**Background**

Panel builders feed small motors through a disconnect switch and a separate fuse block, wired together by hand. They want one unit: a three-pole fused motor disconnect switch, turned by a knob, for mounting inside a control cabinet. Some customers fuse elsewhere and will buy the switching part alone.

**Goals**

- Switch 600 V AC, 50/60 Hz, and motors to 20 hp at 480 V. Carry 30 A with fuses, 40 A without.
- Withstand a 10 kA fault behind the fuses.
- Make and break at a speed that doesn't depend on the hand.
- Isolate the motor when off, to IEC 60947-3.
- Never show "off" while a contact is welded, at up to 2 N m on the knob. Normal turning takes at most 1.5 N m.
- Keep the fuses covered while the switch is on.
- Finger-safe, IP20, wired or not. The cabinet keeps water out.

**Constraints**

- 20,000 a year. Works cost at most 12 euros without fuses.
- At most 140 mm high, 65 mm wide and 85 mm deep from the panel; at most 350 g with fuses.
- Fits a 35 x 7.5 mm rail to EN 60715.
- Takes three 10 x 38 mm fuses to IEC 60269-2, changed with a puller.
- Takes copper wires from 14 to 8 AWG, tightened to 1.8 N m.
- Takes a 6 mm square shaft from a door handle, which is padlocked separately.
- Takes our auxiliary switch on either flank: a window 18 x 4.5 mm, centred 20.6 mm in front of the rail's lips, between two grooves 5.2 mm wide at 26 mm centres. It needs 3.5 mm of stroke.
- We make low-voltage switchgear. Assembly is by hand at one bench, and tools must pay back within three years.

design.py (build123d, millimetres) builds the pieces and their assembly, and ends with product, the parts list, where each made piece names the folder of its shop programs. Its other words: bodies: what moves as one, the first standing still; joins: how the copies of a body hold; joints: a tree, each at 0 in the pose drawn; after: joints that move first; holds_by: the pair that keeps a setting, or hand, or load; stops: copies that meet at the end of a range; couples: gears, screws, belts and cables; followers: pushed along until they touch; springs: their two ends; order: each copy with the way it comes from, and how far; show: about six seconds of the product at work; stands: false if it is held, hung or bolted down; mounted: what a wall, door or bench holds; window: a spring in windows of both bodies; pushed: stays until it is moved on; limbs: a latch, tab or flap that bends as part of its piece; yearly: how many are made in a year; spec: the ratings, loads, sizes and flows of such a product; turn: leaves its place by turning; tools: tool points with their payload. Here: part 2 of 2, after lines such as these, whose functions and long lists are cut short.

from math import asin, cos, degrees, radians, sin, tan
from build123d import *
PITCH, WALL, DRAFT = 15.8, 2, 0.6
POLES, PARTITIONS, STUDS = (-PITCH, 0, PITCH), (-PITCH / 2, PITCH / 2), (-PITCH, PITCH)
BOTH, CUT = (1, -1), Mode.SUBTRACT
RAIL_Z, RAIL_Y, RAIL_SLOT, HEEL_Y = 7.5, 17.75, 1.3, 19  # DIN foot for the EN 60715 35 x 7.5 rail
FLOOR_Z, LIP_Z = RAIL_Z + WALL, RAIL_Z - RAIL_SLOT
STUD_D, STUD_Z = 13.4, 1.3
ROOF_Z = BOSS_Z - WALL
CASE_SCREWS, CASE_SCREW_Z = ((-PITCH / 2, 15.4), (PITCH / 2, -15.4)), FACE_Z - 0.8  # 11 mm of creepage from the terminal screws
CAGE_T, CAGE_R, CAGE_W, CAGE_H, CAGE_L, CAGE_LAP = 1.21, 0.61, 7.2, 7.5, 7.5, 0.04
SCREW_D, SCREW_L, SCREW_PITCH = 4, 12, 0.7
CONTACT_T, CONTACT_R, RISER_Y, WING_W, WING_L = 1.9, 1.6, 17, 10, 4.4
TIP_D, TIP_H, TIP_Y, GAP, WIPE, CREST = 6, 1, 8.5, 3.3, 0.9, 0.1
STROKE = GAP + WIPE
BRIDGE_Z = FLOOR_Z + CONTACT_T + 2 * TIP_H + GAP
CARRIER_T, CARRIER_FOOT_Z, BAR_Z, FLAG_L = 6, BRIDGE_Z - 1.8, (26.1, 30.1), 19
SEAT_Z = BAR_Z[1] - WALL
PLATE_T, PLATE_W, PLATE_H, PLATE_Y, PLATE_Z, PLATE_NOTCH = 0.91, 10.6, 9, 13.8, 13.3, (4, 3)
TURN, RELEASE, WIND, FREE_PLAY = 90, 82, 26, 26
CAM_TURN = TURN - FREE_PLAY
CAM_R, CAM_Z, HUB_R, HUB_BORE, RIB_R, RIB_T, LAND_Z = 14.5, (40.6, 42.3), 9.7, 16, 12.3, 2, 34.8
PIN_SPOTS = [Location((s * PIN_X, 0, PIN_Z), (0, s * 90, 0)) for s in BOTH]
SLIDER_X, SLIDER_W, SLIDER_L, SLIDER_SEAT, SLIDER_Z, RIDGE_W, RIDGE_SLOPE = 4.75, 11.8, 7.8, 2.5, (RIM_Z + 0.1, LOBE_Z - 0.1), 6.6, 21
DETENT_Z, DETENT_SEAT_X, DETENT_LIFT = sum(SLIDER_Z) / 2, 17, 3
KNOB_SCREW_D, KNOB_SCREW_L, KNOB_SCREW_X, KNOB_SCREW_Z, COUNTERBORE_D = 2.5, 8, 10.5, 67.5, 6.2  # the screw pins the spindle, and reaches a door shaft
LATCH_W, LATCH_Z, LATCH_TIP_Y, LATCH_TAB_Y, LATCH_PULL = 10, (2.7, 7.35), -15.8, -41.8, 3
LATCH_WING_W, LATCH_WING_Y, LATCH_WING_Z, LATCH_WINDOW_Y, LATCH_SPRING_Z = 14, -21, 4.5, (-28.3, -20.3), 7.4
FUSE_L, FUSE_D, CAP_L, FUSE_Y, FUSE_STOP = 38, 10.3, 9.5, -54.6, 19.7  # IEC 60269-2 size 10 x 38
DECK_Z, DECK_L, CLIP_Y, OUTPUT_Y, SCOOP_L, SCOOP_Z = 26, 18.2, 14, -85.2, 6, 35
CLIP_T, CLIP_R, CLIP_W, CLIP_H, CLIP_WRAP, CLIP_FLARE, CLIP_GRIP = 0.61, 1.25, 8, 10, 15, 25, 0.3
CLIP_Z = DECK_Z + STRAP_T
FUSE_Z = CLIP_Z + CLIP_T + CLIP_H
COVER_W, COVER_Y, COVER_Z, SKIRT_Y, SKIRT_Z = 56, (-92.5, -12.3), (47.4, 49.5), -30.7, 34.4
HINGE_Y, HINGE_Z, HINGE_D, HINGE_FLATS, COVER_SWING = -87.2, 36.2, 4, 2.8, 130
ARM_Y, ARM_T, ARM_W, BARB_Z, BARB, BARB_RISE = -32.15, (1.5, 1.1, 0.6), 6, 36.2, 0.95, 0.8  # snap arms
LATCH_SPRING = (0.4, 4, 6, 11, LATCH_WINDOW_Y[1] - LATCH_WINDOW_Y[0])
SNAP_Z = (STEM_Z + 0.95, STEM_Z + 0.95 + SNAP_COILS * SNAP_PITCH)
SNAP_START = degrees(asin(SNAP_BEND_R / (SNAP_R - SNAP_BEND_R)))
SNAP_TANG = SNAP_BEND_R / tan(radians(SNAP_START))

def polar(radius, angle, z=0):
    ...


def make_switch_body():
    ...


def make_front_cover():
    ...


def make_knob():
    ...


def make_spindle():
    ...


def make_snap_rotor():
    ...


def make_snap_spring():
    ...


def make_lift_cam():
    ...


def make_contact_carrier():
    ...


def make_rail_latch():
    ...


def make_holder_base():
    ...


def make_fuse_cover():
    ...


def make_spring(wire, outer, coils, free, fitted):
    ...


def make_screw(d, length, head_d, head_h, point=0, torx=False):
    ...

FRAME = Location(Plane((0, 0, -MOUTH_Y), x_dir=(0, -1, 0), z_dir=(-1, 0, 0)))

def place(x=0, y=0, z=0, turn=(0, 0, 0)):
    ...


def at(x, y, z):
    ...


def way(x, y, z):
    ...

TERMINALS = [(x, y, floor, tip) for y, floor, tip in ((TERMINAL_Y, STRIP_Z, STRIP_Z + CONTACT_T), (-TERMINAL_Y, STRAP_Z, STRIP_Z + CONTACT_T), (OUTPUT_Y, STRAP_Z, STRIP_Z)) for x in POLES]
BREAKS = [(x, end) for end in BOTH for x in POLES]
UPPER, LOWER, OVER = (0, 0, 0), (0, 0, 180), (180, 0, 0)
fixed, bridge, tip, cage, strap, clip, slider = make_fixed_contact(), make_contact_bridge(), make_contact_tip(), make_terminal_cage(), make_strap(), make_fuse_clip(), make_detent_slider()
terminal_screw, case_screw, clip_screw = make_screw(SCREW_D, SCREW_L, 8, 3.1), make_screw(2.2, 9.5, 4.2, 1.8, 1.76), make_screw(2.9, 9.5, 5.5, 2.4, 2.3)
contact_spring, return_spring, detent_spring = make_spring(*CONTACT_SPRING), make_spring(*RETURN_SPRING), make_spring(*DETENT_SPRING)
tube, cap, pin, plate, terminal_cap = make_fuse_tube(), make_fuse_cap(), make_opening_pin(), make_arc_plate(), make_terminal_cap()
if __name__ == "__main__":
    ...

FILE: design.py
    assembly = Compound(children=[
        place() * make_switch_body(),  # Switch body-1
        place() * make_front_cover(),  # Front cover-1
        *[place(x, y, CASE_SCREW_Z) * case_screw for x, y in CASE_SCREWS],  # Case screw
        place() * make_knob(),  # Knob-1
        place(KNOB_SCREW_X, 0, KNOB_SCREW_Z, (0, 90, 0)) * make_screw(KNOB_SCREW_D, KNOB_SCREW_L, 4.8, 2, torx=True),  # Knob screw-1
        place() * make_spindle(),  # Spindle-1
        place() * make_snap_rotor(),  # Snap rotor-1
        place() * make_snap_spring(),  # Snap spring-1
        place() * make_lift_cam(),  # Lift cam-1
        *[place(0, 0, DETENT_Z, turn) * Location((SLIDER_X, 0, 0), (0, 90, 0)) * slider for turn in (UPPER, LOWER)],  # Detent slider
        *[place(s * (SLIDER_X + SLIDER_SEAT), 0, DETENT_Z, (0, s * 90, 0)) * detent_spring for s in BOTH],  # Detent spring
        place() * make_contact_carrier(),  # Contact carrier-1
        *[FRAME * spot * pin for spot in PIN_SPOTS],  # Opening pin
        *[place(x, 0, STUD_Z + WALL) * return_spring for x in STUDS],  # Return spring
        *[place(x, 0, BRIDGE_Z) * bridge for x in POLES],  # Contact bridge
        *[place(x, 0, BRIDGE_Z + CONTACT_T) * contact_spring for x in POLES],  # Contact spring
        *[place(x, 0, 0, UPPER if end > 0 else LOWER) * fixed for x, end in BREAKS],  # Fixed contact
        *[place(x, end * TIP_Y, FLOOR_Z + CONTACT_T) * tip for x, end in BREAKS],  # Contact tip
        *[place(x, end * TIP_Y, BRIDGE_Z, OVER) * tip for x, end in BREAKS],  # Contact tip
        *[place(x, end * PLATE_Y + PLATE_T / 2, PLATE_Z, (90, 0, 0)) * plate for x, end in BREAKS],  # Arc plate
        *[place(x, y, floor) * cage for x, y, floor, _ in TERMINALS],  # Terminal cage
        *[place(x, y, z + SCREW_L) * terminal_screw for x, y, _, z in TERMINALS],  # Terminal screw
        place() * make_rail_latch(),  # Rail latch-1
        place(0, LATCH_WINDOW_Y[1], LATCH_SPRING_Z, (90, 0, 0)) * make_spring(*LATCH_SPRING),  # Latch spring-1
        place() * make_holder_base(),  # Holder base-1
        *[place(x) * terminal_cap for x in POLES],  # Terminal cap
        *[place(x, FUSE_Y, 0, UPPER) * strap for x in POLES],  # Link strap
        *[place(x, FUSE_Y, 0, LOWER) * strap for x in POLES],  # Output strap
        *[place(x, FUSE_Y + end * CLIP_Y, CLIP_Z) * clip for x, end in BREAKS],  # Fuse clip
        *[place(x, FUSE_Y + end * CLIP_Y, CLIP_Z + CLIP_T) * clip_screw for x, end in BREAKS],  # Clip screw
        *[place(x, FUSE_Y, FUSE_Z, (90, 0, 0)) * tube for x in POLES],  # Fuse tube
        *[place(x, FUSE_Y + end * (FUSE_L / 2 - CAP_L), FUSE_Z, (-end * 90, 0, 0)) * cap for x, end in BREAKS],  # Fuse cap
        place() * make_fuse_cover(),  # Fuse cover-1
    ])

GREY, ZINC = "#a9aab4 plastic", "zinc steel"
FRONT, BACK, UP, DOWN = way(0, 0, 1), way(0, 0, -1), way(0, 1, 0), way(0, -1, 0)
THREE, SIX, NINE = range(1, 4), range(1, 7), range(1, 10)
STRAPS = [f"{kind} strap-{n}" for kind in ("Link", "Output") for n in THREE]
FUSE = "cartridge fuse 10x38 30 A 600 V 3 W"


def made(folder, material, finish, **more):
    return {"folder": folder, "material": material, "finish": finish, **more}


def slide(name, moves, point, axis, travel, on="frame", **more):
    return {"name": name, "type": "slide", "on": on, "moves": moves, "at": point, "axis": axis, "range": [0, travel], **more}


def terminal(n):
    """A captive screw turns in place and moves its cage."""
    x, y, floor, tip = TERMINALS[n - 1]
    opens = CAGE_H - tip + floor
    return [{"name": f"screw {n}", "type": "hinge", "on": "frame", "moves": f"screw {n}", "at": at(x, y, tip), "axis": FRONT, "range": [0, 360 * opens / SCREW_PITCH]},
            slide(f"cage {n}", f"cage {n}", at(x, y, tip), BACK, opens)]


def put(copies, toward, travel=50):
    return {"put": [copies] if isinstance(copies, str) else list(copies), "from": toward, "travel": travel}


def every(piece, numbers):
    return [f"{piece}-{n}" for n in numbers]


product = {
    "name": "Fused motor disconnect switch",
    "yearly": 20000,
    "pieces": {
        "Switch body": made("switch_body", "PA6-GF30 V0", GREY),
        "Front cover": made("front_cover", "PA6-GF30 V0", GREY),
        "Knob": made("knob", "PA6-GF30", "#a81428 plastic"),
        "Spindle": made("spindle", "PA6-GF30 V0", "black plastic"),
        "Snap rotor": made("snap_rotor", "PA6-GF30 V0", "black plastic"),
        "Lift cam": made("lift_cam", "PA6-GF30 V0", "white plastic"),
        "Detent slider": made("detent_slider", "acetal (POM)", "white plastic"),
        "Contact carrier": made("contact_carrier", "PBT-GF30 V0", "#c9c8c4 plastic"),
        "Rail latch": made("rail_latch", "acetal (POM)", "#8f939e plastic"),
        "Holder base": made("holder_base", "PA6-GF30 V0", GREY),
        "Terminal cap": made("terminal_cap", "PA6-GF30 V0", GREY),
        "Fuse cover": made("fuse_cover", "PC V0", GREY),
        "Fixed contact": made("fixed_contact", "copper ETP", "silver"),
        "Contact bridge": made("contact_bridge", "copper ETP", "silver"),
        "Contact tip": made("contact_tip", "silver contact AgNi", "silver"),
        "Arc plate": made("arc_plate", "steel DC01", ZINC),
        "Terminal cage": made("terminal_cage", "steel DC01", ZINC),
        "Link strap": made("strap", "copper ETP", "tin"),
        "Output strap": made("strap", "copper ETP", "tin"),
        "Fuse clip": made("fuse_clip", "phosphor bronze", "tin", flexible=True),
        "Contact spring": made("contact_spring", "stainless steel 304", "stainless steel 304"),
        "Return spring": made("return_spring", "spring steel", "spring steel"),
        "Detent spring": made("detent_spring", "spring steel", "spring steel"),
        "Snap spring": made("snap_spring", "spring steel", "spring steel"),
        "Latch spring": made("latch_spring", "spring steel", "spring steel"),
        "Terminal screw": {"bought": "ISO7045 M4x12 8.8"},
        "Opening pin": {"bought": "hardened dowel pin ISO 8734 2 x 12", "material": "bearing steel 100Cr6", "finish": "steel"},
        "Case screw": {"bought": "TAPPING 2.2x9.5"},
        "Clip screw": {"bought": "TAPPING 2.9x9.5"},
        "Knob screw": {"bought": "thread-forming pan head screw 2.5 x 8, hexalobular T8", "material": "steel", "finish": "blackened steel",
                       "threads": [{"male": True, "d": KNOB_SCREW_D, "pitch": -1.1, "from": [0, 0, 0], "to": [0, 0, -KNOB_SCREW_L]}]},
        "Fuse tube": {"bought": FUSE, "material": "ceramic steatite", "finish": "white plastic", "grams": 4},
        "Fuse cap": {"bought": FUSE, "material": "copper", "finish": "nickel", "grams": 2},
    },
    "bodies": {
        "frame": ["Switch body-1"],
        "knob": ["Knob-1", "Knob screw-1", "Spindle-1"],
        "rotor": ["Snap rotor-1"],
        "cam": ["Lift cam-1"],
        "carrier": ["Contact carrier-1", "Opening pin-1", "Opening pin-2"],
        **{f"slider {n}": [f"Detent slider-{n}"] for n in (1, 2)},
        **{f"bridge {n}": [f"Contact bridge-{n}", *every("Contact tip", (n + 6, n + 9))] for n in THREE},
        **{f"{part} {n}": [f"Terminal {part}-{n}"] for n in NINE for part in ("screw", "cage")},
        "latch": ["Rail latch-1"],
        "cover": ["Fuse cover-1"],
    },
    "joins": [
        *[[f"Opening pin-{n}", "Contact carrier-1", "overmould"] for n in (1, 2)],
        # Tips are resistance-welded in a locating electrode, so that the copper stays hard
        *[[f"Contact tip-{n}", f"Fixed contact-{n}", "weld"] for n in SIX],
        *[[f"Contact tip-{n + 6}", f"Contact bridge-{(n - 1) % 3 + 1}", "weld"] for n in SIX],
        *[[f"Arc plate-{n}", "Switch body-1", "press"] for n in SIX],
        *[[f"Terminal cap-{n}", "Holder base-1", "weld"] for n in THREE],  # ultrasonic, shear joint
        *[[f"Fuse clip-{n}", STRAPS[n - 1], "weld"] for n in SIX],
        *[[f"Fuse cap-{n}", f"Fuse clip-{n}", "clamp"] for n in SIX],
        ["Fuse cover-1", "Holder base-1", "snap"],  # the hinge pins, into their holes
    ],
    "joints": [
        {"name": "knob", "type": "hinge", "on": "frame", "moves": "knob", "at": at(0, 0, ROOF_Z), "axis": BACK, "range": [0, TURN], "holds_by": ["Detent slider-1", "Snap rotor-1"]},
        {"name": "rotor", "type": "hinge", "on": "knob", "moves": "rotor", "at": at(0, 0, DETENT_Z), "axis": BACK, "range": [-WIND, 0], "after": {"knob": RELEASE}},
        {"name": "cam", "type": "hinge", "on": "frame", "moves": "cam", "at": at(0, 0, CAM_Z[0]), "axis": BACK, "range": [0, CAM_TURN]},
        slide("carrier", "carrier", at(0, 0, BAR_Z[1]), BACK, STROKE + CREST),
        *[slide(f"slider {n}", f"slider {n}", at(s * SLIDER_X, 0, DETENT_Z), way(s, 0, 0), DETENT_LIFT) for n, s in enumerate(BOTH, 1)],
        *[slide(f"bridge {n}", f"bridge {n}", at(x, 0, BRIDGE_Z), FRONT, WIPE + CREST, on="carrier") for n, x in enumerate(POLES, 1)],
        *[joint for n in NINE for joint in terminal(n)],
        slide("latch", "latch", at(0, LATCH_WING_Y, LATCH_WING_Z), DOWN, LATCH_PULL),
        # The cover opens only with the knob off
        {"name": "cover", "type": "hinge", "on": "frame", "moves": "cover", "at": at(0, HINGE_Y, HINGE_Z), "axis": way(1, 0, 0), "range": [0, COVER_SWING],
         "holds_by": ["Fuse cover-1", "Holder base-1"]},
    ],
    "limbs": [{"name": "snap arms", "of": "Fuse cover-1", "box": [[-PITCH, ARM_Y - BARB - 0.05, BARB_Z - 3], [PITCH, ARM_Y + 2, COVER_Z[0] - 0.1]],
               "at": at(0, ARM_Y + ARM_T[0] / 2, COVER_Z[0] - 0.1), "axis": way(1, 0, 0), "range": [0, 5]}],
    "stops": [
        *[{"joint": "knob", "at": angle, "between": ["Spindle-1", "Front cover-1"]} for angle in (0, TURN)],
        *[{"joint": "rotor", "at": angle, "between": ["Snap rotor-1", "Spindle-1"]} for angle in (-WIND, 0)],
        *[{"joint": "cam", "at": angle, "between": ["Lift cam-1", "Front cover-1"]} for angle in (0, CAM_TURN)],
        {"joint": "latch", "at": 0, "between": ["Rail latch-1", "Switch body-1"]},
        {"joint": "latch", "at": LATCH_PULL, "between": ["Rail latch-1", "Holder base-1"]},
        *[{"joint": "cover", "at": angle, "between": ["Fuse cover-1", "Holder base-1"]} for angle in (0, COVER_SWING)],
    ],
    "couples": [{"follows": f"cage {n}", "drive": f"screw {n}", "ratio": SCREW_PITCH / 360, "between": [f"Terminal cage-{n}", f"Terminal screw-{n}"]} for n in NINE],
    "followers": [
        {"joint": "cam", "between": ["Lift cam-1", "Snap rotor-1"], "pushed": True},  # on opening, the springs throw it ahead of the rotor's wings
        {"joint": "carrier", "between": ["Contact carrier-1", "Lift cam-1"], "toward": -1},
        *[{"joint": f"slider {n}", "between": [f"Detent slider-{n}", "Snap rotor-1"], "toward": -1} for n in (1, 2)],
        *[{"joint": f"bridge {n}", "between": every("Contact tip", (n + 6, n)), "toward": -1} for n in THREE],
        {"joint": "snap arms", "between": ["snap arms", "Holder base-1"], "toward": -1},
    ],
    "springs": [
        {"copy": "Snap spring-1", "from": ["knob", at(-SNAP_TANG, 0, SNAP_Z[0])], "to": ["rotor", at(*polar(SNAP_TANG, 2 * SNAP_START, SNAP_Z[1]))]},
        *[{"copy": f"Detent spring-{n}", "from": [f"slider {n}", at(s * (SLIDER_X + SLIDER_SEAT), 0, DETENT_Z)], "to": ["frame", at(s * DETENT_SEAT_X, 0, DETENT_Z)]} for n, s in enumerate(BOTH, 1)],
        *[{"copy": f"Return spring-{n}", "from": ["frame", at(x, 0, STUD_Z + WALL)], "to": ["carrier", at(x, 0, CARRIER_FOOT_Z)]} for n, x in enumerate(STUDS, 1)],
        *[{"copy": f"Contact spring-{n}", "from": [f"bridge {n}", at(x, 0, BRIDGE_Z + CONTACT_T)], "to": ["carrier", at(x, 0, SEAT_Z)]} for n, x in enumerate(POLES, 1)],
        {"copy": "Latch spring-1", "from": ["latch", at(0, LATCH_WINDOW_Y[1], LATCH_SPRING_Z)], "to": ["frame", at(0, LATCH_WINDOW_Y[0], LATCH_SPRING_Z)], "window": True},
    ],
    "order": [
        put("Switch body-1", FRONT),
        *[step for n, (_, end) in enumerate(BREAKS, 1) for step in (
            {"group": f"terminal {n}", "steps": [put(f"Fixed contact-{n}", FRONT), put(f"Contact tip-{n}", FRONT), put(f"Terminal cage-{n}", way(0, end, 0)), put(f"Terminal screw-{n}", FRONT)]},
            put(f"@terminal {n}", FRONT))],
        put(every("Arc plate", SIX), FRONT),
        put(every("Return spring", (1, 2)), FRONT),
        *[{"group": f"bridge {n}", "steps": [put(f"Contact bridge-{n}", FRONT), put(every("Contact tip", (n + 6, n + 9)), BACK)]} for n in THREE],
        {"group": "contacts", "steps": [
            put("Contact carrier-1", FRONT),
            *[put(f"Opening pin-{n}", way(s, 0, 0)) for n, s in enumerate(BOTH, 1)],  # they come moulded in
            *[{"put": [f"@bridge {n}"], "path": [way(0, 0, 3.5), way(0, 25, 0)]} for n in THREE],
            put(every("Contact spring", THREE), UP),
            {**put("Lift cam-1", FRONT), "turn": {"at": at(0, 0, 0), "axis": FRONT, "angle": 25}}]},
        put("@contacts", FRONT),
        {"group": "front", "steps": [
            put("Front cover-1", FRONT),
            put("Spindle-1", BACK),
            *[step for n, s in enumerate(BOTH, 1) for step in (
                {"group": f"detent {n}", "steps": [put(f"Detent slider-{n}", FRONT), put(f"Detent spring-{n}", way(s, 0, 0))]},
                put(f"@detent {n}", BACK))],  # the sliders rest on the stem until the rotor wedges them back
            put("Snap rotor-1", BACK),
            put("Snap spring-1", BACK)]},  # hooked in the sleeve, wound, and pressed into the stem's slot
        put("@front", FRONT),
        put(every("Case screw", (1, 2)), FRONT),
        put("Knob-1", FRONT),
        put("Knob screw-1", way(1, 0, 0)),
        put("Rail latch-1", DOWN),
        put("Latch spring-1", BACK),
        {"group": "holder", "steps": [
            put("Holder base-1", FRONT),
            *[step for n in SIX for step in (
                {"group": f"clip {n}", "steps": [put(STRAPS[n - 1], FRONT), put(f"Fuse clip-{n}", FRONT),
                                                 *([put(f"Terminal cage-{n + 3}", DOWN), put(f"Terminal screw-{n + 3}", FRONT)] if n > 3 else [])]},
                put(f"@clip {n}", FRONT))],
            put(every("Clip screw", SIX), FRONT),
            put(every("Terminal cap", THREE), FRONT)]},
        put("@holder", DOWN),  # into open load cages, which are then screwed tight
        *[put([f"Fuse tube-{n}", *every("Fuse cap", (n, n + 3))], FRONT) for n in THREE],
        {"put": ["Fuse cover-1"], "turn": {"at": at(0, HINGE_Y, HINGE_Z), "axis": way(1, 0, 0), "angle": 90}, "path": [way(0, 0, -6), way(0, -30, 0)]},
    ],
    "show": [
        {"move": {"knob": RELEASE, "rotor": -WIND}, "seconds": 1.2},
        {"move": {"knob": TURN, "rotor": 0}, "seconds": 0.2},
        {"move": {"knob": 0}, "seconds": 1.2},
        {"move": {"cover": 100}, "seconds": 1.4},
        {"move": {"cover": 0}, "seconds": 1.2},
        {"move": {"knob": RELEASE, "rotor": -WIND}, "seconds": 1},
        {"move": {"knob": TURN, "rotor": 0}, "seconds": 0.2},
    ],
    "stands": False,
    "mounted": ["Switch body-1", "Holder base-1"],
    "spec": {
        # The switch alone takes 40 A; the fuse holder limits the pair to 30 A
        "volts": 600, "amps": 30, "hz": 50, "ka": 10, "watts_lost": 13, "ip": 20, "size": [74, 56, 127], "grams": 300,
        "mates": [["Switch body-1", "DIN foot", at(0, 0, RAIL_Z), BACK], ["Fuse clip-2", "holder 10x38", at(0, FUSE_Y, FUSE_Z), UP]],
        "swap": {"pull": FRONT, "grip": "Fuse tube-2", "release": "cover", "live": False, "tools": True},
        "grease": "PTFE-thickened synthetic grease for plastics on lobes, sliders, cam ribs, stem and journal",
        "loads": [{"joint": "knob", "newton_metres": 2}],
        "work": [{"drive": "knob", "by": "hand", "out": "carrier", "travel": STROKE}],
    },
}
